We need a floor-mounted six-axis robot arm for our catalogue. The buyers are integrators who fit out foundries and metalworking shops. They want it to move castings, stack pallets and hold parts against a grinder, so expect metal dust all day. It has to carry 70 kg, gripper included, at a reach of 2650 mm to the wrist centre. The base should swing at least 150° each way at 110°/s, and the shoulder should do 95°/s. Tools bolt to the ISO 9409-1-100-6-M8 pattern. The foot has to fit on the integrators' 550 mm square floor plates, with M20 anchors; the connector may overhang. Keep the arm under 700 kg so their trucks can place it.

It runs from the cabinet we already sell: 400 V drives, 24 V for brakes, 5 V serial encoders, and one plug at the back of the arm. If power fails, every axis must stay where it is. It must remember its position while switched off, and through a battery change. If somebody programs it into an end stop at full speed, I want to replace a cheap part, not a main one.

We'll build about 200 a year. Parts and assembly need to stay near €19,000 without the cabinet. We're machine builders, with two fitters and a one-tonne hoist for this line, and I won't pay for tooling that needs more than a year's arms to earn its money back.

## Design

**What 70 kg at full stretch asks**

The shoulder (J2) decides the arm. At full stretch the tool flange is 2.67 m from the J2 axis, so the load alone asks 70 × 9.81 × 2.67 = 1,830 N m. I estimate the links beyond J2 at 284 kg, centred 0.96 m out, which adds 2,670 N m. J2 must therefore hold about 4,500 N m. The same sum at the elbow (J3) gives 1,090 + 780 = 1,870 N m.

For the base (J1) inertia counts. Stretched out and loaded, the arm has about 1,100 kg m². A peak of 4,900 N m gives 4.5 rad/s², so 110°/s takes 0.43 s.

**A plain arm without a balancer**

A spring or gas balancer beside the shoulder would relieve J2. But a reducer of ratio 185 on a 5.5 kW motor is rated at 4,900 N m, which covers the 4,500 by 9 % if weighing confirms the links' estimate. The balancer would add cost and a part to service, so it goes.

The other option is to keep the J3 motor and reducer at the shoulder and drive the elbow through a parallel rod. Together they weigh 39.1 kg, and at the elbow they cost J2 39.1 × 9.81 × 1.079 = 414 N m, about 9 %. J2 can carry that, so a rod with its own bearings isn't worth it. Both sit on the J3 axis.

The links are 1079 mm from J2 to J3, a 240 mm offset up to the forearm axis, and 1376 mm along it to the wrist centre. J2 stands 175 mm ahead of J1 and 710 mm above the floor.

**Iron up to the elbow, aluminium beyond it**

Each kilogram at the wrist centre costs J2 9.81 × 2.48 = 24 N m. So the elbow housing, forearm tube and fork are A356 aluminium, ordered heat-treated. Base, turret and lower arm are ductile iron. The small tilt housing at the wrist is iron too.

All of them are sand castings. At 200 a year, patterns and core boxes are a far smaller outlay than permanent moulds, and welded boxes would need labour that two fitters don't have. Machining is kept to seats, joint faces, holes and a few clearance flats.

The forearm tube is 177 mm across with 8 mm walls. Its section modulus is 172,000 mm³, so an estimated 3,800 N m at J3's peak stresses it to 22 MPa.

**Six drives from three sizes of motor**

Every motor has a brake and an absolute encoder. To keep the price down there are only three sizes: 5.5 kW on J2, 3 kW on J1 and J3, and 1 kW on J4, J5 and J6. Taking 80 % efficiency, and staying within the reducers' ratings:

- J1: 15 N m × 163.6 gives 1,900 N m rated. The ratio is a 22:90 gear pair and a 40:1 reducer.
- J3: 15 N m × 192, limited to 1,960 N m.
- J4: 3.2 N m × 134 gives 340 N m.
- J5: 3.2 N m × 141 gives 350 N m.
- J6: 3.2 N m × 81 gives 190 N m.

The J2 brake holds 50 × 185 = 9,250 N m, twice what gravity asks. J3's holds 25 × 192 = 4,800 N m.

The cycloidal reducers carry their own main bearings, except J4's. There the forearm hangs in a crossed-roller bearing with a 160 mm pitch circle. It stands 107 kN × 0.08 m = 8,560 N m at rest, and the loaded forearm asks about 1,400.

**Wrist motors inside the fork**

Two motors could sit behind the elbow and drive the wrist through nested shafts. That would relieve J3 by about 70 N m, but the shafts need their own bearings and more bevel gears. Instead both motors lie across the fork, each with a 15 mm toothed belt under a side cover. J5's belt drives its reducer in one cheek. J6's belt drives a cross shaft in the other, then one mitre pair and a reducer behind the flange. As a result, tilting J5 also turns J6 slightly, which the controller must correct.

**Leads through the turning joints**

J1 and J4 have hollow reducers, with their motors beside the axis. At J1 the harness rises through an acetal liner of 46 mm bore, and about 700 mm of free length takes the twist. A slit silicone plug closes the liner's top round the leads, which stand still there. A 30 mm hose then runs inside the lower arm to the elbow. The wrist leads pass a 26 mm liner at J4 and twist inside the forearm tube.

A battery pack behind the rear plate keeps the encoders' count. It comes out on its own lid. The board above it has a 1 F capacitor, charged from the pack through 100 Ω. It loses 0.9 V in 900 s at 1 mA, which leaves about 15 minutes for the change.

**Stops that fold**

A stop must hold the drive's peak, but give way before the castings do. J1 has a 30 mm pin of normalised C45 that meets rubber buffers; the peak is 4,900 / 0.204 = 24 kN. J2 and J3 have mild-steel cups, one for each direction, that see 12,000 / 0.218 = 55 kN and 4,900 / 0.153 = 32 kN from the drives alone. Each is held by one M6 screw.

**Joints that hold by friction, and keep dust out**

The reducers' screws carry the torque by clamping; pins beside the pilots only set the angle. Sixteen M10 at 30 kN hold the J3 case: 16 × 30 kN × 0.15 × 0.1155 m = 8,300 N m against 4,900. Where these heads would bear on aluminium, they get hard washers. O-rings, lip seals and flange sealant close the grease rooms. Silicone gaskets 1 mm thick are squeezed to 0.8 mm under the side covers and the connector plate.

**Assembly and service**

The base stands on trestles, because the turret is bolted from below. The lower arm gets both reducers on the bench and is hoisted on as a unit. The J1 and J2 motors, elbow, forearm and wrist follow, then the wrist motors with their belts, the harness and the covers. The fork unbolts from inside, so a wrist can be changed with J4 shut. Each axis has a pair of holes for a zeroing gauge.

**Check against the brief**

- Payload 70 kg: to be tested. By estimate the drives hold it at full stretch with the load's centre at the flange. J3 has only about 90 N m to spare, so a load centred more than about 130 mm ahead of the flange exceeds its continuous rating there and needs a larger reducer; the integrators must say where their loads' centres lie. Grinding is open: 90 / 1.58 leaves 57 N of push at full stretch, so its force must be asked too. The tilting load on the reducers' own bearings must be confirmed with their supplier.
- Reach 2650 mm: met. 175 + 1079 + 1397 = 2651 mm. A lower arm of 1065 mm would fall 13 mm short, and the longer one costs J2 under 50 N m.
- Base swing 150°: met, 165° each way.
- Speeds of 110 and 95°/s: to be tested. The J1 and J2 motors must run near 3,000 rpm. Raising the full load at full stretch at 95°/s takes 4,500 × 1.66 / 0.8 = 9.3 kW from the J2 motor, above its continuous 5.5 kW; its maker must confirm that for short lifts.
- Tool pattern: met, with its threads, recess, pin hole and 125 mm rim. A rim of 118 mm would clear the reducer as well, but is 7 mm under the standard.
- Foot: met, 490 mm square with eight holes for M20; the connector box overhangs the floor plate at the rear.
- Mass under 700 kg: met on paper. Similar arms suggest 575 kg, and this one's links add up to about 620; the first arm must be weighed.
- Cabinet supplies and one rear plug: met for 400, 24 and 5 V, through one size 24B connector. Whether the cabinet's drives give J2's 21 A, 63 at peak, must be checked.
- Holding without power: met at rest, a brake on every axis; those of J4 to J6 hold about 800, 850 and 490 N m, over twice the rated torques. How far the arm runs on from full speed must be measured. J5 and J6 hold through their belts, so a broken belt would let J5 drop. The belts' life must be worked out for the manual, which must set when they are changed and forbid reaching under a held casting.
- Position memory and battery change: to be tested. After 15 minutes without the pack the capacitor is down to 3.6 − 0.1 − 0.9 = 2.6 V, and the encoders' maker must confirm that they still count at that.
- Full-speed overrun: open until the cups are thickened, then to be tested. J2's cups see 55 kN on 208 mm², or 265 MPa, and J3's 32 kN on 142 mm², or 226 MPa. S235's minimum yield, 225 MPa in bar this thick, covers neither, so the bar for both is bought with a certificate of 280 to 320 MPa. But gravity can add 4,500 N m at J2 and 1,870 at J3, which makes 364 and 312 MPa. The cups' walls must grow from 2.5 and 1.75 mm to about 3.3 and 2 mm, and the lugs be worked out for that. J1's pin is struck 52 mm below the top of its 30 mm section, at the buffer's middle: 24 kN × 52 mm on a plastic modulus of 30³ / 6 = 4,500 mm³ is 277 MPa, under normalised C45's 305. A 25 mm pin would see 480 MPa, and bend before the drive's peak.
- Metal dust: missed. The elbow's hose port is open, so dust can reach the motor and leads in there. It needs a boot that follows the hose as J3 turns, and the boot's shape has to be worked out from the hose's bend. The hose's lower end and the earth core's exit from it need sealant too, which isn't in the model yet. The other ways in are shut. Silicone sealant fills the 1.5 mm seam round the hood and the gaps that the J3 leads leave in their grommet, and has to be cut when these come off. The plug in the J1 liner keeps dust off the wiring in the base. With the port closed the J4 motor may run hotter, so its temperature must be measured.
- One-tonne hoist: met; the heaviest unit in assembly, the lower arm with both reducers, is about 190 kg, and the whole arm about 620.
- Two fitters for 200 a year: to be tested, by timing the first arms.
- Tooling and €19,000: not costed; quotes must be added up before release. Sand castings, shared motors, laser-cut plates and the missing balancer serve them.

Two more weak spots: on a flat floor the fork touches down at about 116° forward, even with J3 fully raised, though J2 could go to 148°, so full travel needs a pedestal. Without one the fork hits before the cup, and with J3 lowered it touches far sooner, so the manual must tell integrators to limit J2 and J3 in the controller to suit their floor. And the hose bends tightly at the turret and at the elbow port, so its life must be tested.

The hose port's boot, the hose's sealant and the thicker cups aren't in the model below yet. Next:

1. Work out the boot together with the hose's bend; release waits for it.
2. Thicken the cups of J2 and J3, then run one arm into its stops before release, on a pedestal high enough for J2's forward one; the castings must hold.

design.py (build123d, millimetres) builds the pieces and their assembly, and ends with product, the parts list, where each made piece names the folder of its shop programs. Its other words: bodies: what moves as one, the first standing still; joins: how the copies of a body hold; joints: a tree, each at 0 in the pose drawn; couples: gears, screws, belts and cables; cables: drawn only; order: each copy with the way it comes from, and how far; show: about six seconds of the product at work; stands: false if it is held, hung or bolted down; mounted: what a wall, door or bench holds; yearly: how many are made in a year; spec: the ratings, loads, sizes and flows of such a product; drives: what moves each axis; tools: tool points with their payload; tolerances: datums, sizes and fits that matter, by piece. Part 1 of 5:

FILE: design.py
"""Six-axis industrial arm, 70 kg payload, 2650 mm reach."""

import math
from bisect import bisect
from collections import namedtuple
from functools import cache
from itertools import accumulate

from build123d import *


# ---------------------------------------------------------------- axes and pose
SHOULDER_X, SHOULDER_Z = 175, 710  # J2 ahead of J1, and above the floor
ARM_LENGTH = 1079  # J2 to J3
ELBOW_OFFSET = 240  # J3 to the J4 axis
FOREARM_LENGTH = 1376  # J3 to the wrist centre, along J4
FLANGE_X = 190  # wrist centre to the tool face
LEAN, RISE, ROLL = 11.5, 9.4, 4  # lower arm back from upright, forearm above level, forearm rolled

SHOULDER = Pos(SHOULDER_X, 0, SHOULDER_Z)
ARM = SHOULDER * Rot(0, -LEAN, 0)  # z along the lower arm
ELBOW = Pos((ARM * Pos(0, 0, ARM_LENGTH)).position) * Rot(0, -RISE, 0)  # x along the forearm
ROLL_AXIS = ELBOW * Pos(0, 0, ELBOW_OFFSET)
FOREARM = ROLL_AXIS * Rot(ROLL, 0, 0)
WRIST = FOREARM * Pos(FOREARM_LENGTH, 0, 0)

STOCK = 3  # on machined faces of castings
DRAFT = math.tan(math.radians(1.5))
PLAY, PILOT_PLAY = 0.04, 0.1  # a spigot is this much under its bore: small ones, and those in large milled bores
SNUG, TIGHT, SLIP = 0.012, 0.02, 0.02  # a bearing's shaft, k5; the bore of a drawn cup, N7; that of a bonded outer ring, H7
FLOAT = 0.2  # between a shoulder and an outer ring that takes its place from the inner one
LEAD = 0.8  # lead-in chamfer of bores and spigots

# ---------------------------------------------------------------- base
FOOT, FOOT_H, FOOT_R, FOOT_PAD, FOOT_RELIEF = 245, 36, 34, 130, 6  # half width, height, corner, where the feet begin, air between them
NOTCH_Y, SIDE_PAD, SIDE_PAD_HOLES, SIDE_PAD_Z = 230, (22, 82), (40, 64), 21  # the two tapped pads in each side edge
ANCHOR, ANCHOR_D, ANCHOR_SEAT = (160, 205), 22, 38  # for M20
BASE_TOP, BASE_R, BASE_SEAM = 351, 184, 265
BASE_COVE, BOX_BLEND = (239, 226, 43), 40  # where the flare meets the foot, and a radius and height on the way; radius between box and column
BASE_FLARE = [(228, FOOT_H - 2), (217, 56), (207, 88), (197, 131), (191, 174), (188, 218), (186, BASE_SEAM)]  # radius, height
BASE_WALL = 14
BOX_BACK, BOX_HALF, BOX_TOP = -298, 100, 273
STOP_X, STOP_HALF, STOP_Z, STOP_H = (-282, -232), 50, 283, 45  # the J1 stop block on its pad
STOP_NOSE, STOP_NOSE_HALF = -192, 16
CLAMP_RIB = (148, 10, 128)  # inside the column's front, for the harness clamp: x from, half width, underside

# ---------------------------------------------------------------- turret
TURRET_Z, TURRET_FLOOR, FLOOR_R = 354, 442, 160
NECK_R, NECK_Z = 175, 362  # the turret steps in just above the base
TURRET_ROWS = [(TURRET_Z - 2, -178, 178, -178, 178, 2, 0), (385, -182, 182, -178, 178, 2, 0), (440, -189, 214, -180, 180, 2.05, 0), (500, -188, 266, -175, 175, 2.15, 0),
               (560, -172, 314, -165, 165, 2.5, 0), (620, -143, 344, -158, 158, 3, 0), (700, -88, 352, -152, 152, 3.2, 0), (760, -36, 345, -150, 150, 3.2, 0), (810, 20, 325, -150, 150, 3.2, 0)]  # z, x from, x to, y from, y to, fullness, widest line
NEAR_SCOOP = [(-200, 361), (-178, 373), (-152, 391), (-120, 417), (-95, 450), (-83, 490), (-79, 530)]  # y, z
FAR_SCOOP = [(200, 361), (178, 373), (150, 393), (110, 428), (72, 475), (48, 525), (38, 575)]
NEAR_POCKET = [(-152, TURRET_FLOOR - 4, 12), (172, TURRET_FLOOR - 4, 14), (240, 540, 20), (60, 800, 20), (-40, 715, 60), (-118, 610, 200), (-154, 510, 200)]  # x, z, corner
FAR_POCKET = [(-152, TURRET_FLOOR - 4, 12), (172, TURRET_FLOOR - 4, 14), (295, 575, 20), (60, 800, 20), (-50, 715, 60), (-124, 610, 200), (-160, 510, 200)]
WINDOW = [(-62, TURRET_FLOOR + 2, 14), (75, TURRET_FLOOR + 2, 14), (75, 612, 14), (-62, 612, 36)]
WEB = 10  # half thickness
BARREL_R, HUB_Y, J2_MOTOR_Y = 202, -85, 42  # the arm's hubs end at HUB_Y, the housings 3 mm short of it
HUB_GAP = 3
LIFT_BOSSES, LIFT_BOSS_R = [(320, 874, 770), (-153, 658, 560)], 24  # x, top, root
PIN_X, PIN_D, PIN_Z = 204, 30, (299, 372)  # of normalised C45
PIN_SHANK = (32, 70)  # thicker than the pin, so that it folds below the mouth
NOSE_R, NOSE_BLEND, NOSE_TOP = 28, 8, 480
NOSE_X = PIN_X + NOSE_R - 1  # the flat under the pin's screw
PEDESTAL_R, J1_MOTOR_Z = 82, 530
NEEDLE_PORT = (0, 508)  # in the pedestal, just under the motor's seal: the top of the J1 grease room
J2_LUG = [(90, 468, 5), (200, 468, 5), (200, 530, 5), (117, 530, 5), (90, 484, 5)]  # the J2 stop: x, z, corner
J2_LUG_STEPS = [(128, 172, 446, 474, -120), (84, 170, 436, 500, -82), (88, 110, 456, 474, -92)]  # its step, its root and the pad on that: x from, x to, z from, z to, face
J2_LUG_POCKET = (104, 166, 446, 506, -50)  # cored from the far side, to keep the wall even
CLAMP_PAD = (28, 470, 12)  # on the pedestal, over the J1 pipe: face, z, half width

# ---------------------------------------------------------------- lower arm
ARM_PLAN = [(0, 0, 152), (2260, 660, -2200), (762, 760, -700), (0, ARM_LENGTH, 97), (-762, 760, -700), (-2260, 660, -2200)]  # circles that the outline runs round
CHANNEL_PLAN = [*ARM_PLAN[:2], (0, ARM_LENGTH, 62), ARM_PLAN[-1]]  # the channel runs on straight from the waist, so the sides thicken toward the open recess
ARM_FACE = [(-180, -202), (0, -215), (150, -232), (250, -250), (350, -263), (450, -271), (600, -277), (750, -273), (850, -263), (950, -248), (1020, -234), (1100, -216), (1190, -194)]  # z, y
ARM_BACK, ARM_TAPER, ARM_EDGE, ARM_WALL = -148, 7, 9, 11
SHOULDER_HUB = [(196, HUB_Y + STOCK), (194, -108), (184, -114), (181, -127), (158, -146), (140, -190)]  # radius, y; the last three lie on the cove
ELBOW_HUB = [(133, HUB_Y + STOCK), (132, -102), (124, -106), (122, -119), (103, -138), (88, -175)]
RECESSES = [(0, 126, 215, -143, 30, 98, 19, -184), (ARM_LENGTH, 83, -188, -135, 90, 66, 12, -176)]  # z, radius, reach along the arm, floor, first rib, boss circle, boss radius, top of the ribs
RIB = 14
FLUTE = [(230, 75, 1), (330, 52, 4), (450, 42, 5), (600, 35, 5), (740, 36, 4), (860, 44, 0.5)]  # z, half width, depth
ARM_PADS, PAD_SIZE, PAD_HOLES = [(283, -261), (797, -275)], (52, 28), 29  # z, face
HUB_TAB = (158, 8, 197.5, -106)  # on the shoulder hub's rim: angle from the beam, half width, radius, face

# ---------------------------------------------------------------- elbow housing and hood
ELBOW_SIDE = [(0, 0, 126), (309, 1, -165), (190, 201, 58), (190, 280, 56), (140, 228, 110), (56, 184, 92)]  # circles that the side view runs round
ELBOW_HALF, ELBOW_EDGE, ELBOW_WALL, HOOD_WALL = 105, 44, 9, 6
ELBOW_R, J3_MOTOR_Y = 133, 31
COLLAR_X, COLLAR_R, COLLAR_BLEND = 260, 112, 20
HOOD_X, HOOD_Z, HOOD_DEPTH, HOOD_GAP, HOOD_CORNER = 136, 143, 34, 1.5, 14  # the hood is a saddle on the back, and silicone sealant fills the gap round it; the housing's side walls carry the forearm
HOOD_FOOT_X, HOOD_BOSS, THROAT_Z = -36, (16, 10), 62  # the lower screws' joint face; diameter and height of the bosses; floor of the motor room
GUSSET = (80, 190, (-50, 6))  # the side walls thicken toward the floor along their back edges: y at the foot, top, x from and to
KNEE, KNEE_FRONT, KNEE_Z = [(-110, 0), (-110, 24), (-79, 76)], -64, (100, 116)  # it braces the far wall's overhanging floor against the barrel: x and y along its back, x of its front, z from and to
GROOVES, GROOVE_R, GROOVE_DEPTH = [(106 + 7 * k, 205 + 22 * k) for k in range(4)], 6, 2.5  # x of the end, z
PORT, PORT_SIZE, PORT_Y, PORT_BLEND = (170, 245), (60, 80), -112, 3
TOP_PADS, TOP_PAD_Z, TOP_PAD_Y = (160, 232), 356, 45
SIDE_TAB, PLUG_PAD = (84, 96, 136, 158, -110), (167, -48, 18)  # x from, x to, z from, z to, face; round the front plug: face, y of its end, half height

# ---------------------------------------------------------------- end stops of J2 and J3: cups of mild steel, which fold in a crash and are replaced
J2_RANGE, J3_RANGE, OVERRUN = (-90, 148), (-100, 80), 3  # from upright, and from square; this far past a limit the cup's mouth lies flat on its lug
Crush = namedtuple("Crush", "r length wall")  # r: from the joint's axis
J2_CRUSH, J3_CRUSH = Crush(218, 45, 2.5), Crush(153, 30, 1.75)
CRUSH_D, CRUSH_BORE, CRUSH_FOOT, CRUSH_RIM, CRUSH_Y = 32, 24, 4, 3, -104
CRUSH_FLOOR, CRUSH_SCREW = 6, (6, 14)  # the floor is as thick as the screw, which so stretches enough to keep its preload
LUG_Y, STRUCK_Y = CRUSH_Y + CRUSH_D / 2, CRUSH_Y - CRUSH_D / 2  # where the arm's lugs end, and those of the housings
Stop = namedtuple("Stop", "cup centre turn way mouth")  # in coordinates that are turned about the joint's axis, the cup stands at z = r and points along way, with its mouth at that x
J2_FORWARD = Stop(J2_CRUSH, (0, 0), 180 - J2_RANGE[1] - OVERRUN, "+X", SHOULDER_X - J2_LUG[1][0] - CRUSH_Y * DRAFT)  # on the arm
J2_BACK = Stop(J2_CRUSH, (SHOULDER_X, SHOULDER_Z), 210, "+X", 0)  # on the turret
J3_DOWN = Stop(J3_CRUSH, (0, ARM_LENGTH), 156, "-X", 0)  # on the arm
J3_UP = Stop(J3_CRUSH, (0, ARM_LENGTH), 180, "+X", 26)  # on the arm
# The lugs, in those coordinates, from the face that carries the cup or meets it: x, z, corner
J2_FORWARD_LUG = [(0, 160, 4), (0, 238, 4), (-28, 238, 8), (-68, 130, 4)]
J2_EAR = [(0, 170, 4), (92, 142, 4), (36, 232, 8), (0, 236, 3)]
J3_ARM_LUG, J3_PLINTH = (112, 172), (-16, 58, -176, -96, -126)  # one between both cups: z from and to; its foot on the beam: x from, x to, z from, z to, face
J3_FRONT_LUG = [(-32, 122, 4), (0, 125, 4), (0, 172, 4), (-42, 167, 4)]  # it runs on to the mould's parting
J3_REAR_LUG = {-80: [(0, 120, 4), (58, 100, 4), (38, 161, 8), (0, 173, 2)], STRUCK_Y: [(0, 120, 4), (34, 110, 4), (18, 156, 8), (0, 165, 2)]}  # a gusset: at its foot, and at its end
J3_REAR_ROOT = [(-48, 120, 4), (40, 105, 4), (84, 62, 4), (50, 163, 20), (-14, 181, 16)]  # it lies along the barrel
J3_REAR_POCKET = ([(-20, 139, 8), (46, 125, 8), (39, 153, 8), (-8, 166, 8)], -62)  # cored into the root from the far side, to keep the wall even: outline, floor

# ---------------------------------------------------------------- forearm
TUBE_X = (COLLAR_X + 2, 708)
TUBE_SKIN = [(110, 313), (96, 328), (89, 362), (88.5, 655), (92, 686), (102, 703)]  # radius, x: collar's end, cove, shaft, flare
TUBE_WALL = 8
FORK_ROWS = [(TUBE_X[1] - STOCK, 100, 100, 99), (722, 107, 107, 106), (750, 107, 107, 106), (795, 107, 104, 101), (860, 107, 91, 58), (925, 105, 84, 34), (1000, 98, 82, 21), (1090, 91, 82, 15), (1130, 90, 82, 14)]  # x, half width, half height, corner
CHEEK_R, CHEEK_BLEND, CHEEK_Y = 88, 220, 45
SEAM_Y, COVER_X, COVER_WALL = 74, 790, 4
GASKET, GASKET_GAP, WASHER_D = 1, 0.8, 9  # M4 washers in the gaskets' holes keep the gap, a squeeze of 20 %
FIELD_Y, FIELD_HALF, FIELD_X = 116, (61, 41), (800, 960)  # the raised field on the covers: height, half width at foot and top, where it rises
SLOT_X = FOREARM_LENGTH - 112

# ---------------------------------------------------------------- wrist
HEAD_R, HEAD_X, RING_X, STEP_X = 79, 132, 150, 170
HEAD_SKIN = [(50, 15), (52, 55), (60, 78), (73, 98), (HEAD_R, 120)]  # radius, x
DRUM_R, DRUM_Y, BARREL6_R = 86, -12, 52
STEP_D, FLANGE_D = 130, 125
PLUG_BOSS = (106, -75, 12)  # x, face, radius
NECK_BOSS = (88, -37, -60, 6)  # x, y, face, radius

# ---------------------------------------------------------------- servo motors, with brake and absolute encoder
Servo = namedtuple("Servo", "name square flange pilot pilot_h circle screw shaft shaft_l key stator brake encoder fins grams")
LARGE = Servo("AC servo motor 180 frame, 5.5 kW, 35 N m, 400 V 21 A, with 24 V 50 N m brake, absolute encoder and shaft seal", 180, 18, 114.3, 3.2, 200, 12, 35, 79, (10, 8, 50, 5), 165, 62, 45, 17, (14500, 6000, 3600, 900))
MEDIUM = Servo("AC servo motor 130 frame, 3 kW, 15 N m, 400 V 10 A, with 24 V 25 N m brake, absolute encoder and shaft seal", 130, 12, 110, 6, 145, 8, 22, 57, (6, 6, 28, 13), 128, 50, 38, 17, (7000, 2800, 1800, 500))
SMALL = Servo("AC servo motor 80 frame, 1 kW, 3.2 N m, 400 V 3.5 A, with 24 V 6 N m brake, absolute encoder and shaft seal", 80, 8, 70, 3, 90, 5, 16, 40, (5, 5, 16, 1), 82, 38, 25, 0, (1800, 650, 600, 150))  # key: width, height, length, from the tip

# ---------------------------------------------------------------- gears, belts and bearings
Gear = namedtuple("Gear", "module teeth width")
J1_WHEEL, J1_PINION = Gear(2, 90, 20), Gear(2, 22, 22)
J4_WHEEL, J4_PINION = Gear(1.5, 58, 12), Gear(1.5, 22, 14)
MITRE, MITRE_BACK, MITRE_HUB, MITRE_BORE = Gear(2, 20, 9), 37, 34, 12
BACKLASH = 0.1
RATIOS = {"J1": 40, "J2": 185, "J3": 192, "J4": 51, "J5": 141, "J6": 81}  # of the reducers
J1_MOTOR_AT = (0, J1_WHEEL.module * (J1_WHEEL.teeth + J1_PINION.teeth) / 2)
J4_OFFSET, J4_MOTOR_ANGLE = J4_WHEEL.module * (J4_WHEEL.teeth + J4_PINION.teeth) / 2, -45
BELT_PITCH, BELT_W, PULLEY_TEETH, BELT_TEETH = 5, 15, 30, {"J5": 110, "J6": 160}  # HTD 5M
BELT_SPAN = {axis: BELT_PITCH * (teeth - PULLEY_TEETH) / 2 for axis, teeth in BELT_TEETH.items()}
PULLEY_Y, PULLEY_L, PULLEY_FLANGE = 90, 19, 1.5
BEARINGS = {"61814": (70, 90, 10), "61809": (45, 58, 7), "6003": (17, 35, 10), "6205": (25, 52, 15)}  # bore, outside, width
NEEDLE_BEARING_BORE, NEEDLE_BEARING_OD, NEEDLE_BEARING_L, NEEDLE_Z = 50, 58, 25, 433  # HK5025; it takes the tooth force off the J1 motor's shaft
NEEDLE_BEARING_NEEDLE, NEEDLE_BEARING_N, NEEDLE_BEARING_WALL = 3, 43, 1.0
# The forearm hangs in a preloaded crossed-roller bearing, C 69 kN and C0 107 kN: 5500 N m running and 8500 at rest. With its load it asks 1400 at rest and 3800 at J3's peak.
ROLL_BEARING, ROLL_BEARING_RATING = (100, 206, 30), (69, 107)  # bore, outside, width of the inner ring; kN
ROLL_BEARING_PITCH, ROLL_BEARING_ROLLER, ROLL_BEARING_OUTER_W, ROLL_BEARING_RECESS = 160, 12, 28, (176, 3)  # the recess in the outer ring takes the reducer's spigot
MOTOR_SEAL, PIPE_SEAL, CROSS_SEAL = (50, 72, 8), (35, 52, 7), (17, 30, 7)
MOTOR_RING, TRUNNION_RING = (44, 2), (45, 2)  # O-rings under the J4 motor's spigot and round the trunnion's pilot: bore, cord
HARD_WASHERS = {8: (8.4, 16, 1.6), 10: (10.5, 20, 2)}  # ISO 7089: bore, outside, thickness
SHAFT_CLIPS = {25: (23.9, 1.2, 3)}  # DIN 471: groove, thickness, depth of the ring
BORE_CLIPS = {35: (37, 1.5, 3.4), 52: (55, 2, 4.7)}  # DIN 472

# ---------------------------------------------------------------- cycloidal reducers: the faces that the links meet
Reducer = namedtuple("Reducer", "axis pilot flange output seat back face rear")  # diameters of the case's pilot and flange and of the output; places of the flange's seat and back, the output's face, and the far end
J1 = Reducer("Z", 292, 338, 290, 281, 311, 385, 260)
J2 = Reducer("Y", 284, 326, 250, -50, -80, -105, 8)
J3 = Reducer("Y", 212, 250, 182, -54, -78, -105, 3)
J4 = Reducer("X", 182, ROLL_BEARING[1], 148, 238, 278, 282, 240)  # without main bearings of its own: its case and its output are screwed to the rings of the forearm's bearing
J5 = Reducer("Y", 122, 150, 100, -60, -68, -28, -89)
J6 = Reducer("X", 104, 152, 100, HEAD_X, 141, STEP_X + 1, 112)
DECK_Z, GEAR_ROOM, J1_BEARING_Z = 250, (194, 411), 412  # underside of the base's deck; the turret's gear room, across and up to
J1_PILOT_L, HUB_PILOT_L = 19, 6  # the turret is on its pilot before the pipe and the bearing enter it
J1_STEP, J1_STEP_Z = 286, (255, 265, 274.5)  # the pilot's lower step, whose O-ring passes the drain untouched: the case's end, the base's shoulder, and the case's; between the shoulders the drain runs all round
J4_FLANGE_X, J4_NOSE_X, TUBE_SEAT_X, TUBE_RECESS = 268, 304, J4.face + ROLL_BEARING[2], 4  # back of the case's flange; end of the output's pilot; the tube's face on the inner ring, and how deep that lies
J1_PIPE, J1_PIPE_Z, J1_WHEEL_Z, J1_WHEEL_BORE = (58, 50, 70), (255, 443), 387, 76  # outside, bore, collar
J1_LINER, LINER_RIM = (49.6, 46, 56), 4  # it stands out of the pipe by its rim at both ends
J4_WALL_X, GEAR_WALL_D, J4_BEARING_X, J4_WHEEL_X, J4_WHEEL_BORE = 198, 181, 214, 223, 50
J4_PIPE, J4_PIPE_X = (35, 31, 48), (J4_WALL_X + 8, J4_NOSE_X + 5)
J4_LINER, J4_LINER_X = (30, 26, 44), (J4_WALL_X, J4_PIPE_X[1] + LINER_RIM)  # outside, bore, collar
J4_LINER_SEAT, J4_LINER_COLLAR, J4_LINER_FLARE, PLASTIC_PRESS = (38, 7), 2, 6, 0.08  # diameter of its seat in the gear wall, and where that ends; thickness of the collar; radius of the mouth
J1_PINION_Z, J1_PINION_L, J1_PINION_NECK, J4_PINION_L, J4_PINION_HUB = 386.5, 135.5, (36, 20), 34, 28
J1_KEY_PLAY = 0.07  # the pinion's keyway is DIN 6885 D10: it slides over the motor's key, and the end screw clamps it
TUBE_SKIRT, TUBE_WALLS, SPIGOT, FORK_FLANGE_X = ROLL_BEARING[1] + 2, (348, 679), (74, 5), 736
TUBE_BORES = (100, 64)
FORK_WALL, ROOM_HALF, ROOM_END, PLATE_Y, POCKET_HALF, POCKET_R = 9, 58, 1226, 68, 63, 76
BELT_WAY_HALF, RIM_NOTCH = 45, (FOREARM_LENGTH - 126, FOREARM_LENGTH - 40, 71.5, 63)  # the notch takes off the thin edge where the scoop meets the cover face: x from, x to, z, y
HEAD_WAY = (20, CHEEK_R - 0.5, 15)  # a flat on each ridge where the scoop runs out on a cheek, which the wrist's head passes near the ends of J5: angle behind the top and the bottom, distance from J5, half length
WINDOWS, WINDOW_HALF = [(830, 950), (970, 1224)], 42  # x from and to: for the cables and for the motors
NEAR_WINDOW_X = 868  # the near wall goes on to here, and takes the lead clamp
SCOOP = [(-110, -50, 43, 16, 36), (-134, -22, 64.5, 38, 62), (-143, -17, 72.5, 43, 74), (-156, -10, 80, 45, 92)]  # x from, x to, half width, corner, z
PLATE_SIZE, PLATE_T, PLATE_SLOTS, SLOT_TRAVEL = (104, 122), 6, (36, 53), 12
TILT_Y = CHEEK_Y - 2
TRUNNION_PILOT, TRUNNION_Y, TRUNNION_COLLAR, TRUNNION_NOSE = 48, (34, 64, 70, 88), 76, 44
CROSS_BEARING_Y, PINION_BEARING_X = (39, 68), 47
GEAR_SEAT, J6_SHAFT_D, J6_SHAFT_END = 13, 14, 140
TOOL_CIRCLE, TOOL_RECESS, TOOL_BORE = 100, (63, 6), 46  # ISO 9409-1-100-6-M8
COVER_SEAT_Y = 80
HEAD_RELIEF = (FOREARM_LENGTH - 100, FOREARM_LENGTH - 36, 77, 78)  # in the covers' rims, where the wrist's head comes at the ends of J5: x from, x to, z, y

# ---------------------------------------------------------------- fittings
PANEL_HALF, PANEL_Z, PANEL_T, PANEL_X = 92, (20, 262), 5, BOX_BACK - GASKET_GAP  # connector plate; x of its inner face
PANEL_OPENING = (BOX_HALF - 26, 38, DECK_Z - 8)  # half width, z from, z to
FLOOR_COVER = (434, 2, 12)  # the cover under the base: diameter, thickness, z of its seat
FLOOR_GRIP = 6  # from the heads of its screws to the first thread: the holes are opened out so far, and the screws stretch over that length
CONNECTOR_AT, CONNECTOR_CUT, CONNECTOR_HOLES = (-30, 146), (35, 113), (16, 65)  # size 24B bulkhead housing
BOARD_AT, BOARD_SIZE, BOARD_HOLES, BOARD_T, STANDOFF = (36, 190), (56, 80), (23, 35), 1.6, 9
CAPACITOR = (22, 10)  # on the board: diameter, height
BATTERY_AT, BATTERY_SIZE, BATTERY_LUGS = (38, 92), (50, 58, 18), 35
LID_SIZE, LID_T, LID_HOLES, LID_OPENING, LID_X = (78, 110), 3, (32, 48), (54, 86, 10), PANEL_X - PANEL_T - 2 * GASKET_GAP  # the pack comes out on this lid; x of its inner face, on a gasket and washers of double thickness
EARTH_AT, EARTH_SIZE, EARTH_T, EARTH_Y, EARTH_HOLES = (-254, 108), (33, 28), 3, -99, 12
HOSE_D, SLEEVE_D = 30, 24
HARNESS_AT = [(0, -7.5, SLEEVE_D), (-5.5, 12, 10), (-15, 4, 6), (6, 11, 12), (15.5, 3, 6)]  # where its sleeve and leads pass the J1 liner: x, y, diameter
LINER_PLUG_Z = (438, 444)  # in the liner's bore, just under its mouth
HOSE_CLAMP, HARNESS_CLAMP, LEAD_CLAMP, CLAMP_W, STUD_L = (HOSE_D, 36), (40, 28), (17, 22), 16, 10  # bore, and height from the foot to its centre; width, stud
BASE_CLAMP, ARM_CLAMPS, ELBOW_CLAMP, FORK_CLAMP = (160, 0), [(10, 275), (-20, 859)], (-54, 256), (845, 0)  # under the rib, in the arm's channel, on the gear wall, on the fork's near wall
GROMMET_AT, GROMMET_D = (30, 168), 36  # the J3 plugs pass its hole, which silicone sealant then fills round the leads
PLUG_COLLAR = (21, 4.5)  # of the two large plugs
BUFFER_D, BUFFER_H = 22, 12


# ================================================================ modelling helpers
AXES = {"+X": (1, 0, 0), "-X": (-1, 0, 0), "+Y": (0, 1, 0), "-Y": (0, -1, 0), "+Z": (0, 0, 1), "-Z": (0, 0, -1)}
BOTTOM = (Align.CENTER, Align.CENTER, Align.MIN)


def point(axis, u, v, w):
    """u, v across the axis and w along it: X takes y, z; Y takes x, z; Z takes x, y."""
    return Vector({"X": (w, u, v), "Y": (u, w, v), "Z": (u, v, w)}[axis])


def polar(r, angle, centre=(0, 0)):
    return centre[0] + r * math.cos(math.radians(angle)), centre[1] + r * math.sin(math.radians(angle))


def circle_of(count, diameter, start=0, centre=(0, 0), skip=()):
    return [polar(diameter / 2, start + 360 * k / count, centre) for k in range(count) if k not in skip]


def both(*points):
    """The points and their images across both axes."""
    return [(a * u, b * v) for u, v in points for a in (1, -1) for b in (1, -1)]


def swung(points, turn, centre=(0, 0), x0=0):
    """The points (x, z, ...), taken from x0, turned about y and moved to centre."""
    c, s = math.cos(math.radians(turn)), math.sin(math.radians(turn))
    return [(centre[0] + (x0 + x) * c + z * s, centre[1] + z * c - (x0 + x) * s, *rest) for x, z, *rest in points]


def corners(polygon):
    """The circles in the corners (u, v, radius) of an anticlockwise polygon; a hollow corner gets a negative radius."""
    circles = []
    for a, b, c in zip([polygon[-1], *polygon], polygon, [*polygon[1:], polygon[0]]):
        back, on = (Vector(a[:2]) - Vector(b[:2])).normalized(), (Vector(c[:2]) - Vector(b[:2])).normalized()
        centre = Vector(b[:2]) + (back + on).normalized() * (b[2] / math.sin(math.acos(back.dot(on)) / 2))
        circles.append((centre.X, centre.Y, math.copysign(b[2], on.cross(back).Z)))
    return circles


def oblong(u0, u1, v0, v1, r):
    return [(u0 + r, v0 + r, r), (u1 - r, v0 + r, r), (u1 - r, v1 - r, r), (u0 + r, v1 - r, r)]


def outline(circles, axis, w, inset=0):
    """A closed wire of tangents and arcs round the circles (u, v, radius), drawn in by inset."""
    normals = [math.atan2(b[1] - a[1], b[0] - a[0]) - math.acos((a[2] - b[2]) / math.dist(a[:2], b[:2])) for a, b in zip(circles, [*circles[1:], circles[0]])]
    edges = []

    def on(c, angle):
        return point(axis, c[0] + (c[2] - inset) * math.cos(angle), c[1] + (c[2] - inset) * math.sin(angle), w)

    for k, c in enumerate(circles):
        a, b = normals[k - 1], normals[k]
        turn = (b - a) % math.tau if c[2] > 0 else -((a - b) % math.tau)
        edges += [Edge.make_three_point_arc(on(c, a), on(c, a + turn / 2), on(c, b)), Edge.make_line(on(c, b), on(circles[(k + 1) % len(circles)], b))]
    return Wire(edges)


def prism(circles, axis, *levels):
    """The outline carried along the axis through levels: w, or (w, inset) for draft."""
    levels = [v if isinstance(v, tuple) else (v, 0) for v in levels]
    if len(levels) == 2 and levels[0][1] == levels[1][1]:
        return Solid.extrude(Face(outline(circles, axis, *levels[0])), point(axis, 0, 0, levels[1][0] - levels[0][0]))
    return Solid.make_loft([outline(circles, axis, *level) for level in levels], ruled=True)


def path(points, place):
    """A closed wire through the points; a list among them is a curve from the point before through its own points."""
    edges, last = [], place(*points[0])
    for step in [*points[1:], points[0]]:
        ends = [place(*p) for p in step] if isinstance(step, list) else [place(*step)]
        if len(ends) > 1:
            edges.append(Edge.make_three_point_arc(last, *ends) if len(ends) == 2 else Edge.make_spline([last, *ends]))
        elif (ends[0] - last).length > 1e-6:
            edges.append(Edge.make_line(last, ends[0]))
        last = ends[-1]
    return Wire(edges)


def spun(profile, axis="Z", centre=(0, 0)):
    """The profile (radius, w) revolved about the axis through centre."""
    face = Face(path(profile, lambda r, w: point(axis, centre[0] - r, centre[1], w)))
    return Solid.revolve(face, 360, Axis(point(axis, *centre, 0), point(axis, 0, 0, 1)))


def rod(d, w0, w1, axis="Z", centre=(0, 0), d1=None):
    return spun([(0, w0), (d / 2, w0), ((d1 or d) / 2, w1), (0, w1)], axis, centre)


def slab(profile, axis, w0, w1):
    """The profile (u, v) extruded along the axis."""
    return Solid.extrude(Face(path(profile, lambda u, v: point(axis, u, v, w0))), point(axis, 0, 0, w1 - w0))


def block(x0, x1, y0, y1, z0, z1):
    return Solid.make_box(x1 - x0, y1 - y0, z1 - z0, Plane((x0, y0, z0)))


def edges_at(shape, axis, *levels):
    """The edges that lie flat at these levels along the axis."""
    way = point(axis, 0, 0, 1)
    return [e for e in shape.edges() if any(all(abs((e @ t).dot(way) - w) < 1e-3 for t in (0, 0.3, 0.7, 1)) for w in levels)]


def blended(body, boss, radius):
    """The two as one, with a fillet along the line where they meet."""
    whole = body.fuse(boss)
    return whole.fillet(radius, new_edges(body, boss, combined=whole))


def section(x, y0, y1, z0, z1, n, mid):
    """The outline across X at x: y0 to y1 wide at height mid, z0 to z1 high. n: 2 an ellipse, 3 full. Both halves lean in from mid by the draft."""
    y, half, edges = (y0 + y1) / 2, (y1 - y0) / 2, []
    for high in (z1 - mid, z0 - mid):
        lean = DRAFT * abs(high) * min(10 * (n - 2), 1.5)
        turns = [k * math.pi / 400 for k in range(401)]
        rise = [abs(math.sin(t)) ** (2 / n) if 0 < k < 400 else 0 for k, t in enumerate(turns)]
        fine = [Vector(x, y + (half - lean * r) * math.copysign(abs(math.cos(t)) ** (2 / n), math.cos(t)), mid + high * r) for t, r in zip(turns, rise)]
        run = [0, *accumulate((b - a).length for a, b in zip(fine, fine[1:]))]
        spots = [(bisect(run, s := run[-1] * k / 12) - 1, s) for k in range(1, 12)]
        points = [fine[0], *(fine[i] + (fine[i + 1] - fine[i]) * ((s - run[i]) / (run[i + 1] - run[i])) for i, s in spots), fine[-1]]
        ways = [Vector(0, -lean, way * high).normalized() * (run[-1] / 12) for way in (1, -1)]
        edges.append(Edge.make_spline(points, ways, parameters=list(range(13)), scale=False))
    return Wire(edges)


def even(rows, count):
    """Rows at even steps, on curves that pass through the given ones and never overshoot them."""
    steps = [math.hypot(b[0] - a[0], max(abs(v - u) for u, v in zip(a[1:3], b[1:3]))) for a, b in zip(rows, rows[1:])]
    rates = [[(v - u) / h for u, v in zip(a, b)] for a, b, h in zip(rows, rows[1:], steps)]
    slopes = [rates[0], *([2 * p * q / (p + q) if p * q > 0 else 0 for p, q in zip(a, b)] for a, b in zip(rates, rates[1:])), rates[-1]]
    out = []
    for i in range(count):
        s, k = i * sum(steps) / (count - 1), 0
        while k < len(steps) - 1 and s > steps[k]:
            s, k = s - steps[k], k + 1
        t, h = s / steps[k], steps[k]
        out.append([(1 + 2 * t) * (1 - t) ** 2 * a + t * (1 - t) ** 2 * h * p + t * t * (3 - 2 * t) * b + t * t * (t - 1) * h * q for a, b, p, q in zip(rows[k], rows[k + 1], slopes[k], slopes[k + 1])])
    return out


# ================================================================ machined features
# way: the side from which the tool comes; centre and points lie across that axis; floor, top and at are places along it.
Seat = namedtuple("Seat", "name way centre d floor top mouth fit", defaults=(None, False))  # a round face or bore; mouth: where its lead-in is
Flat = namedtuple("Flat", "name way circles floor top")  # a face or pocket inside an outline
Groove = namedtuple("Groove", "name way centre d floor top bore")  # an undercut, reached through the bore
Flank = namedtuple("Flank", "name way circles floor top")  # a slanted face, cut by the side of a cutter that runs from one circle to the other
Holes = namedtuple("Holes", "name way points at d depth kind head place angle", defaults=("drill", None, Location(), 140))  # kind: drill, flat (bottomed), ream, tap (blind), tap through or tap fine; head: counterbore diameter and floor; place: the coordinates of slanted ones; angle: of the drill's point
Screws = namedtuple("Screws", "way points seat d length")  # way: where the heads look
PITCH = {3: 0.5, 4: 0.7, 5: 0.8, 6: 1, 8: 1.25, 10: 1.5, 12: 1.75, 14: 2, 16: 2}
PLUG_PITCH = {10: 1, 16: 1.5}
CLEARANCE = {3: 3.4, 4: 4.5, 5: 5.5, 6: 6.6, 8: 9, 10: 11, 12: 13.5, 14: 15.5, 16: 17.5}
HEAD = {3: (5.5, 6.5, 2.5), 4: (7, 8, 3), 5: (8.5, 9.5, 4), 6: (10, 11, 5), 8: (13, 15, 6), 10: (16, 17, 8), 12: (18, 20, 10), 14: (21, 23, 12), 16: (24, 26, 14)}  # ISO 4762: head, counterbore, key
DRILL_POINT, TWIST_DRILL = math.tan(math.radians(20)), 118
DOWEL, CASE_DOWEL, LARGE_DOWEL, STOP_DOWEL = (8, 16), (6, 16), (10, 24), (16, 40)
# A dowel beside a pilot only clocks its joint, and the screws carry the torque. It is a diamond pin, whose flats look toward the pilot and away from it, so that their distance may be 0.15 off.
DIAMOND_PLAY, DIAMOND_LAND, DIAMOND_FLAT = 0.1, 0.3, 30  # its head is this much under the hole; width of the two lands, in diameters; angle of the flats


def sign(way):
    return 1 if way[0] == "+" else -1


def opposite(way):
    return "+-"[way[0] == "+"] + way[1]


def pitch_of(holes):
    return (PLUG_PITCH if holes.kind == "tap fine" else PITCH)[holes.d]


def drill_size(holes):
    """Diameter and full depth of the drill for these holes."""
    if holes.kind.startswith("tap"):
        return round(holes.d - pitch_of(holes) + 0.01, 1), holes.depth + 2.5 * pitch_of(holes)
    return (round(holes.d - 0.15, 2), holes.depth + 1) if holes.kind == "ream" else (holes.d, holes.depth)


def point_length(holes):
    return 0 if holes.kind == "flat" else drill_size(holes)[0] / 2 / math.tan(math.radians(holes.angle / 2))


def removed(cut):
    """The solids that a feature takes away."""
    axis, s = cut.way[1], sign(cut.way)
    if isinstance(cut, (Flat, Flank)):
        return [prism(cut.circles, axis, cut.floor, cut.top)]
    if isinstance(cut, Groove) or isinstance(cut, Seat) and cut.mouth is None:
        return [rod(cut.d, cut.floor, cut.top, axis, cut.centre)]
    r = cut.d / 2
    if isinstance(cut, Seat):
        return [spun([(0, cut.floor), (r, cut.floor), (r, cut.mouth - s * LEAD), (r + LEAD, cut.mouth), (r + LEAD, cut.top), (0, cut.top)], axis, cut.centre)]
    drill, depth = drill_size(cut)
    mouth = [(cut.head[0] / 2, cut.at), (cut.head[0] / 2, cut.head[1]), (r, cut.head[1])] if cut.head else [(r, cut.at)]
    end = [(r, cut.at - s * cut.depth), (drill / 2, cut.at - s * cut.depth), (drill / 2, cut.at - s * depth)] if cut.kind.startswith("tap") else [(r, cut.at - s * depth)]
    profile = [(0, cut.at), *mouth, *end, (0, cut.at - s * (depth + point_length(cut)))]
    return [cut.place * spun(profile, axis, p) for p in cut.points]


def machine(cuts):
    """Takes the features out of the part that is being built."""
    for cut in cuts:
        add(removed(cut), mode=Mode.SUBTRACT)


def tapped(name, screws, at, through=None):
    """The threads for these screws, in a face at that place: blind, or through to the place given."""
    s, pitch = sign(screws.way), PITCH[screws.d]
    if through is not None:
        return Holes(name, screws.way, screws.points, at, screws.d, s * (at - through) + 2 * pitch, "tap through")
    return Holes(name, screws.way, screws.points, at, screws.d, math.ceil(s * (at - screws.seat) + screws.length + 1.5 * pitch), "tap")


def cleared(name, screws, at, through):
    """Clearance holes for these screws, counterbored where the heads lie below the face."""
    head = (HEAD[screws.d][1], screws.seat) if at != screws.seat else None
    return Holes(name, screws.way, screws.points, at, CLEARANCE[screws.d], abs(at - through) + 0.5, "drill", head)


def on_washers(screws):
    """These screws, lifted by their hard washers."""
    return screws._replace(seat=screws.seat + sign(screws.way) * HARD_WASHERS[screws.d][2])


def washer_seats(name, screws, at, through):
    """Clearance holes, counterbored for these screws' hard washers."""
    _, outer, thickness = HARD_WASHERS[screws.d]
    return cleared(name, screws, at, through)._replace(head=(outer + 1, screws.seat - sign(screws.way) * thickness))


def dowel_hole(name, way, spot, at, size=DOWEL):
    return Holes(name, way, [spot], at, size[0], size[1] / 2 + 1, "ream")


def zero_pin(way, spot, at, place=Location()):
    """One of a pair of holes across a joint; the two pins of the mastering gauge drop in when the axis is at its zero"""
    return Holes("zero pin", way, [spot], at, 4, 6, "ream", place=place, angle=TWIST_DRILL)


def port(name, way, spot, at, to, d=10):
    """A plug's thread, and the passage from it to the grease room."""
    return [Holes(name, way, [spot], at, d, 12, "tap fine"), Holes(name, way, [spot], at, 8, abs(at - to))]


def cup_seat(stop):
    return stop.mouth - sign(stop.way) * stop.cup.length


def stop_place(stop):
    return Pos(stop.centre[0], 0, stop.centre[1]) * Rot(0, stop.turn, 0)


def cup_thread(stop):
    screw = Screws(stop.way, [(CRUSH_Y, stop.cup.r)], cup_seat(stop) + sign(stop.way) * CRUSH_FLOOR, *CRUSH_SCREW)
    return tapped("crush cup", screw, cup_seat(stop))._replace(place=stop_place(stop))


def carrying(stop, points):
    """The outline of the lug that carries the cup, in its link's coordinates."""
    return swung(points, stop.turn, stop.centre, cup_seat(stop))


def struck(stop, points, swing):
    """The outline of the lug that meets the cup, about the joint's axis, on a link that has then swung this far."""
    return swung(points, stop.turn - swing, x0=stop.mouth)


def moved(screws, du, dv):
    return screws._replace(points=[(u + du, v + dv) for u, v in screws.points])


def motor_screws(servo, way, centre, face, length, turn=0):
    return Screws(way, circle_of(4, servo.circle, 45 + turn, centre), face + sign(way) * servo.flange, servo.screw, length)


def motor_seat(name, servo, way, centre, face):
    """Pilot for the motor's flange, and under it the seat of the lip seal."""
    s, floor = sign(way), face - sign(way) * (servo.pilot_h + 0.5)
    return [Seat(name + " pilot", way, centre, servo.pilot, floor, face + s, face, True), Seat(name + " seal", way, centre, MOTOR_SEAL[1], floor - s * MOTOR_SEAL[2], floor + s, floor, True)]


# Those of the reducers, the fork and the stop block are class 12.9, tightened to: M5 8, M6 12, M8 37 (30 on aluminium), M10 60, M12 128, M14 205 and M16 318 N m. Their heads bear on steel or iron, or on
# hard washers, which press the aluminium with 170 MPa at most; the joint faces of J1, J4 and J5 get anaerobic flange sealant, and O-rings shut those of J2 and J3.
J2_AT, J4_AT, J5_AT, ORIGIN = (SHOULDER_X, SHOULDER_Z), (0, ELBOW_OFFSET), (FOREARM_LENGTH, 0), (0, 0)
J4_MOTOR_AT = polar(J4_OFFSET, J4_MOTOR_ANGLE, J4_AT)
WRIST_MOTORS = {axis: FOREARM_LENGTH - span for axis, span in BELT_SPAN.items()}
J1_CASE = Screws("+Z", circle_of(16, 316, 11.25), J1.back, 12, 50)
J1_OUT = Screws("-Z", circle_of(12, 236, skip=[3]), 286, 14, 120)
J1_GEAR = Screws("+Z", circle_of(6, 94), J1_WHEEL_Z + 13, 6, 25)
J1_MOTOR = motor_screws(MEDIUM, "+Z", J1_MOTOR_AT, J1_MOTOR_Z, 25)
J2_CASE = Screws("+Y", circle_of(16, 306, 11.25), 20, 12, 90)
J2_OUT = Screws("+Y", circle_of(12, 180, 15), -17, 16, 110)
J2_MOTOR = motor_screws(LARGE, "+Y", J2_AT, J2_MOTOR_Y, 35)
J3_CASE = on_washers(Screws("+Y", circle_of(16, 231, 11.25), J3_MOTOR_Y - 12, 10, 90))  # by friction they hold 8300 N m, against a peak of 4900
J3_OUT = Screws("+Y", circle_of(15, 146, 18), -32, 12, 90)
J3_MOTOR = motor_screws(MEDIUM, "+Y", ORIGIN, J3_MOTOR_Y, 25)
J4_CASE = on_washers(Screws("-X", circle_of(12, 164, J4_MOTOR_ANGLE + 15, skip=[0, 11]), J4_WALL_X, 8, 60))
J4_RING = Screws("-X", circle_of(24, 194, 7.5), J4_FLANGE_X, 6, 25)
J4_OUT = Screws("-X", circle_of(12, 122, 15), 256, 10, 80)  # through the bearing's inner ring
J4_GEAR = Screws("-X", circle_of(4, 64, J4_MOTOR_ANGLE), J4_WHEEL_X + 4.5, 4, 16)
J4_MOTOR = motor_screws(SMALL, "-X", J4_MOTOR_AT, J4_WALL_X, 16, J4_MOTOR_ANGLE)
FORK_SCREWS = on_washers(Screws("+X", circle_of(12, 92, skip=[6]), FORK_FLANGE_X - STOCK, 10, 55))  # driven from inside the fork, through its far window; the dowel stands in line with the lead clamp
J5_CASE = Screws("-Y", circle_of(16, 138, 11.25, skip=[0]), J5.back, 6, 20)
J5_OUT = Screws("-Y", [polar(40, s * angle) for angle in range(45, 180, 27) for s in (-1, 1)], -76, 8, 60)
TRUNNION_SCREWS = Screws("+Y", circle_of(6, 58, 30), 64.5, 5, 30)
J6_CASE = Screws("+X", circle_of(12, 143, 15), RING_X - 5.5, 5, 20)
J6_OUT = Screws("+X", circle_of(6, 82, 15), FLANGE_X - 8.5, 8, 20)
WRIST_MOTOR_SCREWS = Screws("-Z", circle_of(4, SMALL.circle, 45), -SMALL.flange, 5, 14)  # in the plate's coordinates
PLATE_SCREWS = {axis: Screws(way, [(WRIST_MOTORS[axis] + u, v) for u, v in both(PLATE_SLOTS)], sign(way) * (PLATE_Y + PLATE_T + 1), 5, 16) for axis, way in (("J5", "-Y"), ("J6", "+Y"))}
COVER_POINTS = [(x, z) for x in (815, 940, 1065, 1190) for z in (-70.5, 70.5)] + [polar(81.5, a, J5_AT) for a in (-50, 50)]  # sunk, and painted over
COVER_SCREWS = {way: Screws(way, COVER_POINTS, sign(way) * COVER_SEAT_Y, 4, 14) for way in ("-Y", "+Y")}
HOOD_SCREWS = {x: Screws("-X", [(-y, z), (y, z)], x - HOOD_BOSS[1], 5, 20) for x, y, z in ((HOOD_X, 80, 319), (HOOD_FOOT_X, 85, 154))}
STOP_SCREWS = Screws("+Z", [(sum(STOP_X) / 2 + u, v) for u, v in both((12, 36))], STOP_Z + STOP_H - 13, 12, 50)
PIN_SCREW = Screws("+X", [(0, PIN_Z[1] + 15)], NOSE_X, 6, 25)
PANEL_SCREWS = Screws("-X", [(y, z) for y in (-84, 84) for z in (30, 104, 178, 252)], PANEL_X - PANEL_T, 4, 12)
FLOOR_SCREWS = Screws("-Z", circle_of(8, FLOOR_COVER[0] - 13, 22.5), FLOOR_COVER[2] - FLOOR_COVER[1], 5, 14)
CONNECTOR_SCREWS = Screws("-X", [(CONNECTOR_AT[0] + u, CONNECTOR_AT[1] + v) for u, v in both(CONNECTOR_HOLES)], PANEL_X - PANEL_T - 5, 4, 10)
BOARD_SCREWS = Screws("+X", [(BOARD_AT[0] + u, BOARD_AT[1] + v) for u, v in both(BOARD_HOLES)], PANEL_X + STANDOFF + BOARD_T, 3, 6)

LID_SCREWS = Screws("-X", [(BATTERY_AT[0] + u, BATTERY_AT[1] + v) for u, v in both(LID_HOLES)], LID_X - LID_T, 4, 10)
BATTERY_SCREWS = Screws("+X", [(BATTERY_AT[0], BATTERY_AT[1] + v) for v in (-BATTERY_LUGS, BATTERY_LUGS)], LID_X + 3, 3, 6)
EARTH_SCREWS = Screws("-Y", [(EARTH_AT[0] + u, EARTH_AT[1]) for u in (-EARTH_HOLES, EARTH_HOLES)], EARTH_Y - EARTH_T, 4, 10)
BOND_SCREW = Screws("+X", [(-60, 66)], PANEL_X + 1, 5, 6)
BASE_BOND = Screws("-Z", [(-190, -24)], DECK_Z - 3, 5, 10)
ARM_BOND = Screws("-Y", [(52, 165)], ARM_BACK - ARM_WALL - 1, 5, 10)
DOWELS = {"J1": polar(118, 255), "J1 case": polar(158, 90), "J2": polar(90, 90), "J3": polar(73, 270), "J3 case": polar(115.5, 90), "J4": polar(61, 90), "fork": polar(46, 180), "J5": polar(40, 180), "J5 case": polar(69, 11.25), "J6": polar(36, 225)}
STOP_DOWELS, STOP_DOWEL_ZONE = [(sum(STOP_X) / 2, y) for y in (-17, 17)], 0.02
GREASE_PORTS = {"turret": [(-60, -58), (20, -84)], "shoulder": [(SHOULDER_X, SHOULDER_Z + 118), (SHOULDER_X, SHOULDER_Z - 118)], "elbow": [(0, 84), (0, -84)], "J5": circle_of(2, 76)}
J4_INLET, J4_OUTLET, J4_OUTLET_Y, WRIST_OUTLET, WRIST_OUTLET_X = (230, 21), (228, 198), 96, (18, 0), -55
DRAIN_Z, DRAIN_X, ELBOW_PLUG, ELBOW_PLUG_X = 270, BASE_R - 1, (-33, 80), 165
J2_ZERO = Rot(0, -28, 0)  # where its pins go in, between the arm's two lugs
EAR = struck(J2_BACK, J2_EAR, J2_RANGE[0] - OVERRUN)

# ---------------------------------------------------------------- what is machined on each casting
BASE_CUTS = [
    *[Flat("foot", "-Z", oblong(x - 66, x + 66, y - 66, y + 66, 6), 0, -STOCK - 1) for x, y in both(((FOOT + FOOT_PAD) / 2,) * 2)],
    Seat("cover seat", "-Z", ORIGIN, FLOOR_COVER[0] + 2, FLOOR_COVER[2], -1), tapped("floor cover", FLOOR_SCREWS, FLOOR_COVER[2])._replace(head=(CLEARANCE[FLOOR_SCREWS.d], FLOOR_SCREWS.seat + FLOOR_GRIP)),
    Holes("harness clamp", "-Z", [BASE_CLAMP], CLAMP_RIB[2], 6, STUD_L + 3, "tap"), tapped("earth stud", BASE_BOND, DECK_Z - 2),
    Seat("rim", "+Z", ORIGIN, 2 * BASE_R + 8, BASE_TOP, BASE_TOP + STOCK + 1),
    Seat("J1 flange seat", "+Z", ORIGIN, J1.flange + 6, J1.seat, BASE_TOP + 1, BASE_TOP),
    Seat("J1 pilot", "+Z", ORIGIN, J1.pilot, J1_STEP_Z[1], J1.seat + 1, J1.seat, True),
    Seat("J1 pilot step", "+Z", ORIGIN, J1_STEP, DECK_Z - 2, J1_STEP_Z[1] + 1, J1_STEP_Z[1], True),
    Flat("stop pad", "+Z", oblong(STOP_X[0] - 8, STOP_X[1] + 8, -STOP_HALF - 8, STOP_HALF + 8, 6), STOP_Z, STOP_Z + STOCK + 1),
    tapped("stop block", STOP_SCREWS, STOP_Z), *[dowel_hole("stop dowel", "+Z", p, STOP_Z, STOP_DOWEL)._replace(angle=TWIST_DRILL) for p in STOP_DOWELS],
    *[Seat("anchor seat", "+Z", p, ANCHOR_SEAT, FOOT_H - 2, FOOT_H + 4) for p in both(ANCHOR, ANCHOR[::-1])],
    Holes("anchors", "+Z", both(ANCHOR, ANCHOR[::-1]), FOOT_H - 2, ANCHOR_D, FOOT_H - 1),
    tapped("J1 case", J1_CASE, J1.seat, DECK_Z), dowel_hole("J1 case dowel", "+Z", DOWELS["J1 case"], J1.seat, LARGE_DOWEL),
    Flat("box face", "-X", oblong(-BOX_HALF - 12, BOX_HALF + 12, -2, BOX_TOP + 8, 6), BOX_BACK, BOX_BACK - STOCK - 1),
    tapped("connector plate", PANEL_SCREWS, BOX_BACK),
    *[Flat("side pads", way, oblong(-SIDE_PAD[1] - 12, SIDE_PAD[1] + 12, -2, FOOT_H + 8, 6), sign(way) * (FOOT - 1), sign(way) * (FOOT + 3)) for way in ("-Y", "+Y")],
    *[Holes("bracket threads", way, [(s * x, SIDE_PAD_Z) for x in SIDE_PAD_HOLES for s in (-1, 1)], sign(way) * (FOOT - 1), 12, 18, "tap") for way in ("-Y", "+Y")],
    Flat("earth seat", "-Y", oblong(EARTH_AT[0] - 19, EARTH_AT[0] + 19, EARTH_AT[1] - 16.5, EARTH_AT[1] + 16.5, 5.5), EARTH_Y, EARTH_Y - 4),
    tapped("earth plate", EARTH_SCREWS, EARTH_Y),
    Seat("drain seat", "+X", (0, DRAIN_Z), PLUG_COLLAR[0] + 3, DRAIN_X, DRAIN_X + 5), *port("drain", "+X", (0, DRAIN_Z), DRAIN_X, J1.pilot / 2 - 1, 16),
    zero_pin("+Y", (0, BASE_TOP - 11), BASE_R + 0.5)]

TURRET_CUTS = [
    Seat("skirt", "-Z", ORIGIN, 372, TURRET_Z, TURRET_Z - STOCK - 1),
    Seat("skirt bore", "-Z", ORIGIN, J1.output + 8, J1.face - J1_PILOT_L, TURRET_Z - 1, TURRET_Z),
    Seat("J1 output seat", "-Z", ORIGIN, J1.output, J1.face, J1.face - J1_PILOT_L - 1, J1.face - J1_PILOT_L, True),
    Seat("gear room", "-Z", ORIGIN, *GEAR_ROOM, J1.face - 1),
    Seat("centre bearing", "-Z", ORIGIN, BEARINGS["61814"][1] + SLIP, J1_BEARING_Z + BEARINGS["61814"][2] + FLOAT, GEAR_ROOM[1] - 1, GEAR_ROOM[1], True),
    Seat("bearing relief", "-Z", ORIGIN, 82, J1_BEARING_Z + 13, J1_BEARING_Z + 9),
    Seat("pipe bore", "-Z", ORIGIN, J1_PIPE[0], TURRET_FLOOR + 6, J1_BEARING_Z + 12, J1_BEARING_Z + 13, True),
    Seat("needle bearing", "-Z", J1_MOTOR_AT, NEEDLE_BEARING_OD - TIGHT, NEEDLE_Z + NEEDLE_BEARING_L, NEEDLE_Z - 6, None, True),
    tapped("J1 output", J1_OUT, J1.face), dowel_hole("J1 dowel", "-Z", DOWELS["J1"], J1.face),
    Flat("nose", "-Z", oblong(PIN_X - 20, NOSE_X + 22, -NOSE_R - 16, NOSE_R + 16, 11), PIN_Z[1], PIN_Z[1] - STOCK - 1),
    Flank("screw flat", "-Z", [(NOSE_X + 10, y, 10) for y in (-20, 20)], PIN_SCREW.points[0][1] + 8, PIN_Z[1] - 1),
    Seat("stop pin", "-Z", (PIN_X, 0), PIN_SHANK[0], PIN_Z[1] + PIN_SHANK[1], PIN_Z[1] - 1, PIN_Z[1], True),
    Flat("J1 motor face", "+Z", oblong(-PEDESTAL_R - 1, PEDESTAL_R + 1, J2_MOTOR_Y + 4, J1_MOTOR_AT[1] + PEDESTAL_R + 1, 1), J1_MOTOR_Z, J1_MOTOR_Z + STOCK + 1),
    *motor_seat("J1 motor", MEDIUM, "+Z", J1_MOTOR_AT, J1_MOTOR_Z),
    Seat("J1 pinion hole", "+Z", J1_MOTOR_AT, 56, 494, J1_MOTOR_Z - 13),
    tapped("J1 motor", J1_MOTOR, J1_MOTOR_Z),
    Holes("J1 grease ports", "+Z", GREASE_PORTS["turret"], TURRET_FLOOR + 2, 10, TURRET_FLOOR + 4 - GEAR_ROOM[1], "tap fine"),
    *port("needle bearing port", "+Y", NEEDLE_PORT, J1_MOTOR_AT[1] + PEDESTAL_R, J1_MOTOR_AT[1] + MOTOR_SEAL[0] / 2),
    Seat("J2 flange seat", "-Y", J2_AT, J2.flange + 4, J2.seat, HUB_Y, HUB_Y + HUB_GAP),
    Seat("J2 pilot", "-Y", J2_AT, J2.pilot, J2.rear + 1, J2.seat - 1, J2.seat, True),
    Seat("J2 motor face", "+Y", J2_AT, 2 * BARREL_R - 50, J2_MOTOR_Y, J2_MOTOR_Y + STOCK + 1),
    *motor_seat("J2 motor", LARGE, "+Y", J2_AT, J2_MOTOR_Y),
    Seat("J2 input hole", "+Y", J2_AT, 56, J2.rear, J2_MOTOR_Y - 10),
    tapped("J2 motor", J2_MOTOR, J2_MOTOR_Y), cleared("J2 case", moved(J2_CASE, *J2_AT), J2_MOTOR_Y, J2.seat),
    Holes("J2 grease ports", "+Y", GREASE_PORTS["shoulder"], J2_MOTOR_Y, 10, J2_MOTOR_Y - J2.rear + 2, "tap fine"),
    cleared("pin screw", PIN_SCREW, PIN_SCREW.seat, PIN_X + 6),
    Flank("cup seat", "-Y", carrying(J2_BACK, [(10, J2_CRUSH.r + k * 24, 10) for k in (-1, 1)]), HUB_Y, STRUCK_Y - 1), cup_thread(J2_BACK),
    Holes("harness clamp", "-Y", [(0, CLAMP_PAD[1])], CLAMP_PAD[0], 6, STUD_L + 3, "tap"),
    zero_pin("+Y", (0, TURRET_Z + 5), NECK_R + 0.5), zero_pin("+Z", (0, HUB_Y + 17), BARREL_R - 1, SHOULDER * J2_ZERO),
    *[Holes("eye bolts", "+Z", [(x, 0)], top + 1, 16, 26, "tap") for x, top, root in LIFT_BOSSES]]

ARM_CUTS = [cut for name, z, unit, hub, out in (("J2", 0, J2, SHOULDER_HUB, J2_OUT), ("J3", ARM_LENGTH, J3, ELBOW_HUB, J3_OUT)) for cut in (
    Seat(name + " hub face", "+Y", (0, z), 2 * hub[0][0] + 6, HUB_Y, HUB_Y + STOCK + 1),
    Seat(name + " case room", "+Y", (0, z), unit.pilot + 6, unit.face + HUB_PILOT_L, HUB_Y + 1, HUB_Y),
    Seat(name + " output seat", "+Y", (0, z), unit.output, unit.face, unit.face + HUB_PILOT_L + 1, unit.face + HUB_PILOT_L, True),
    tapped(name + " output", moved(out, 0, z), unit.face), dowel_hole(name + " dowel", "+Y", (DOWELS[name][0], DOWELS[name][1] + z), unit.face))] + [
    *[Holes("pad threads", "-Y", [(s * PAD_HOLES / 2, z) for s in (-1, 1)], y, 8, 10, "tap") for z, y in ARM_PADS],
    Flat("ear", "+Y", oblong(*[end(p[k] for p in EAR) + more for k in (0, 1) for end, more in ((min, -12), (max, 12))], 11), HUB_Y, HUB_Y + STOCK + 1),
    Holes("hose clamps", "+Y", ARM_CLAMPS, ARM_BACK, 6, ARM_WALL + 2, "tap through"), tapped("earth stud", ARM_BOND, ARM_BACK - ARM_WALL, ARM_BACK),
    *map(cup_thread, (J2_FORWARD, J3_DOWN, J3_UP)),
    zero_pin("+Z", (0, HUB_Y - 11), SHOULDER_HUB[0][0], J2_ZERO), zero_pin("-X", (HUB_Y - 9, ARM_LENGTH), -ELBOW_HUB[0][0])]

ELBOW_CUTS = [
    Seat("J3 flange seat", "-Y", ORIGIN, J3.flange + 4, J3.seat, HUB_Y, HUB_Y + HUB_GAP),
    Seat("J3 pilot", "-Y", ORIGIN, J3.pilot, J3.rear + 2, J3.seat - 1, J3.seat, True),
    Seat("J3 motor face", "+Y", ORIGIN, 2 * ELBOW_R - 10, J3_MOTOR_Y, J3_MOTOR_Y + STOCK + 1),
    *motor_seat("J3 motor", MEDIUM, "+Y", ORIGIN, J3_MOTOR_Y),
    Seat("J3 input hole", "+Y", ORIGIN, 56, J3.rear, J3_MOTOR_Y - 13),
    tapped("J3 motor", J3_MOTOR, J3_MOTOR_Y), washer_seats("J3 case", J3_CASE, J3_MOTOR_Y, J3.seat), dowel_hole("J3 case dowel", "-Y", DOWELS["J3 case"], J3.seat, CASE_DOWEL),
    Holes("J3 grease ports", "+Y", GREASE_PORTS["elbow"], J3_MOTOR_Y, 10, J3_MOTOR_Y - J3.rear + 4, "tap fine"),
    Seat("collar face", "+X", J4_AT, 2 * COLLAR_R + 4, COLLAR_X, COLLAR_X + STOCK + 1),
    Seat("J4 seat", "+X", J4_AT, J4.pilot, J4.seat, COLLAR_X + 1, COLLAR_X, True),
    Seat("gear room", "+X", J4_AT, 96, J4_WHEEL_X - 2, J4.seat + 1),
    Seat("pinion way", "+X", J4_MOTOR_AT, 40, J4_WALL_X - STOCK - 2, J4.seat + 1),
    Seat("centre bearing", "+X", J4_AT, BEARINGS["61809"][1], J4_BEARING_X - FLOAT, J4_WHEEL_X - 1, J4_WHEEL_X - 2, True),
    Seat("pipe seal", "+X", J4_AT, PIPE_SEAL[1], J4_BEARING_X - PIPE_SEAL[2] - 0.5, J4_BEARING_X + 1, J4_BEARING_X - FLOAT, True),
    Seat("liner seat", "+X", J4_AT, J4_LINER_SEAT[0], J4_WALL_X - STOCK - 2, J4_BEARING_X, None, True),
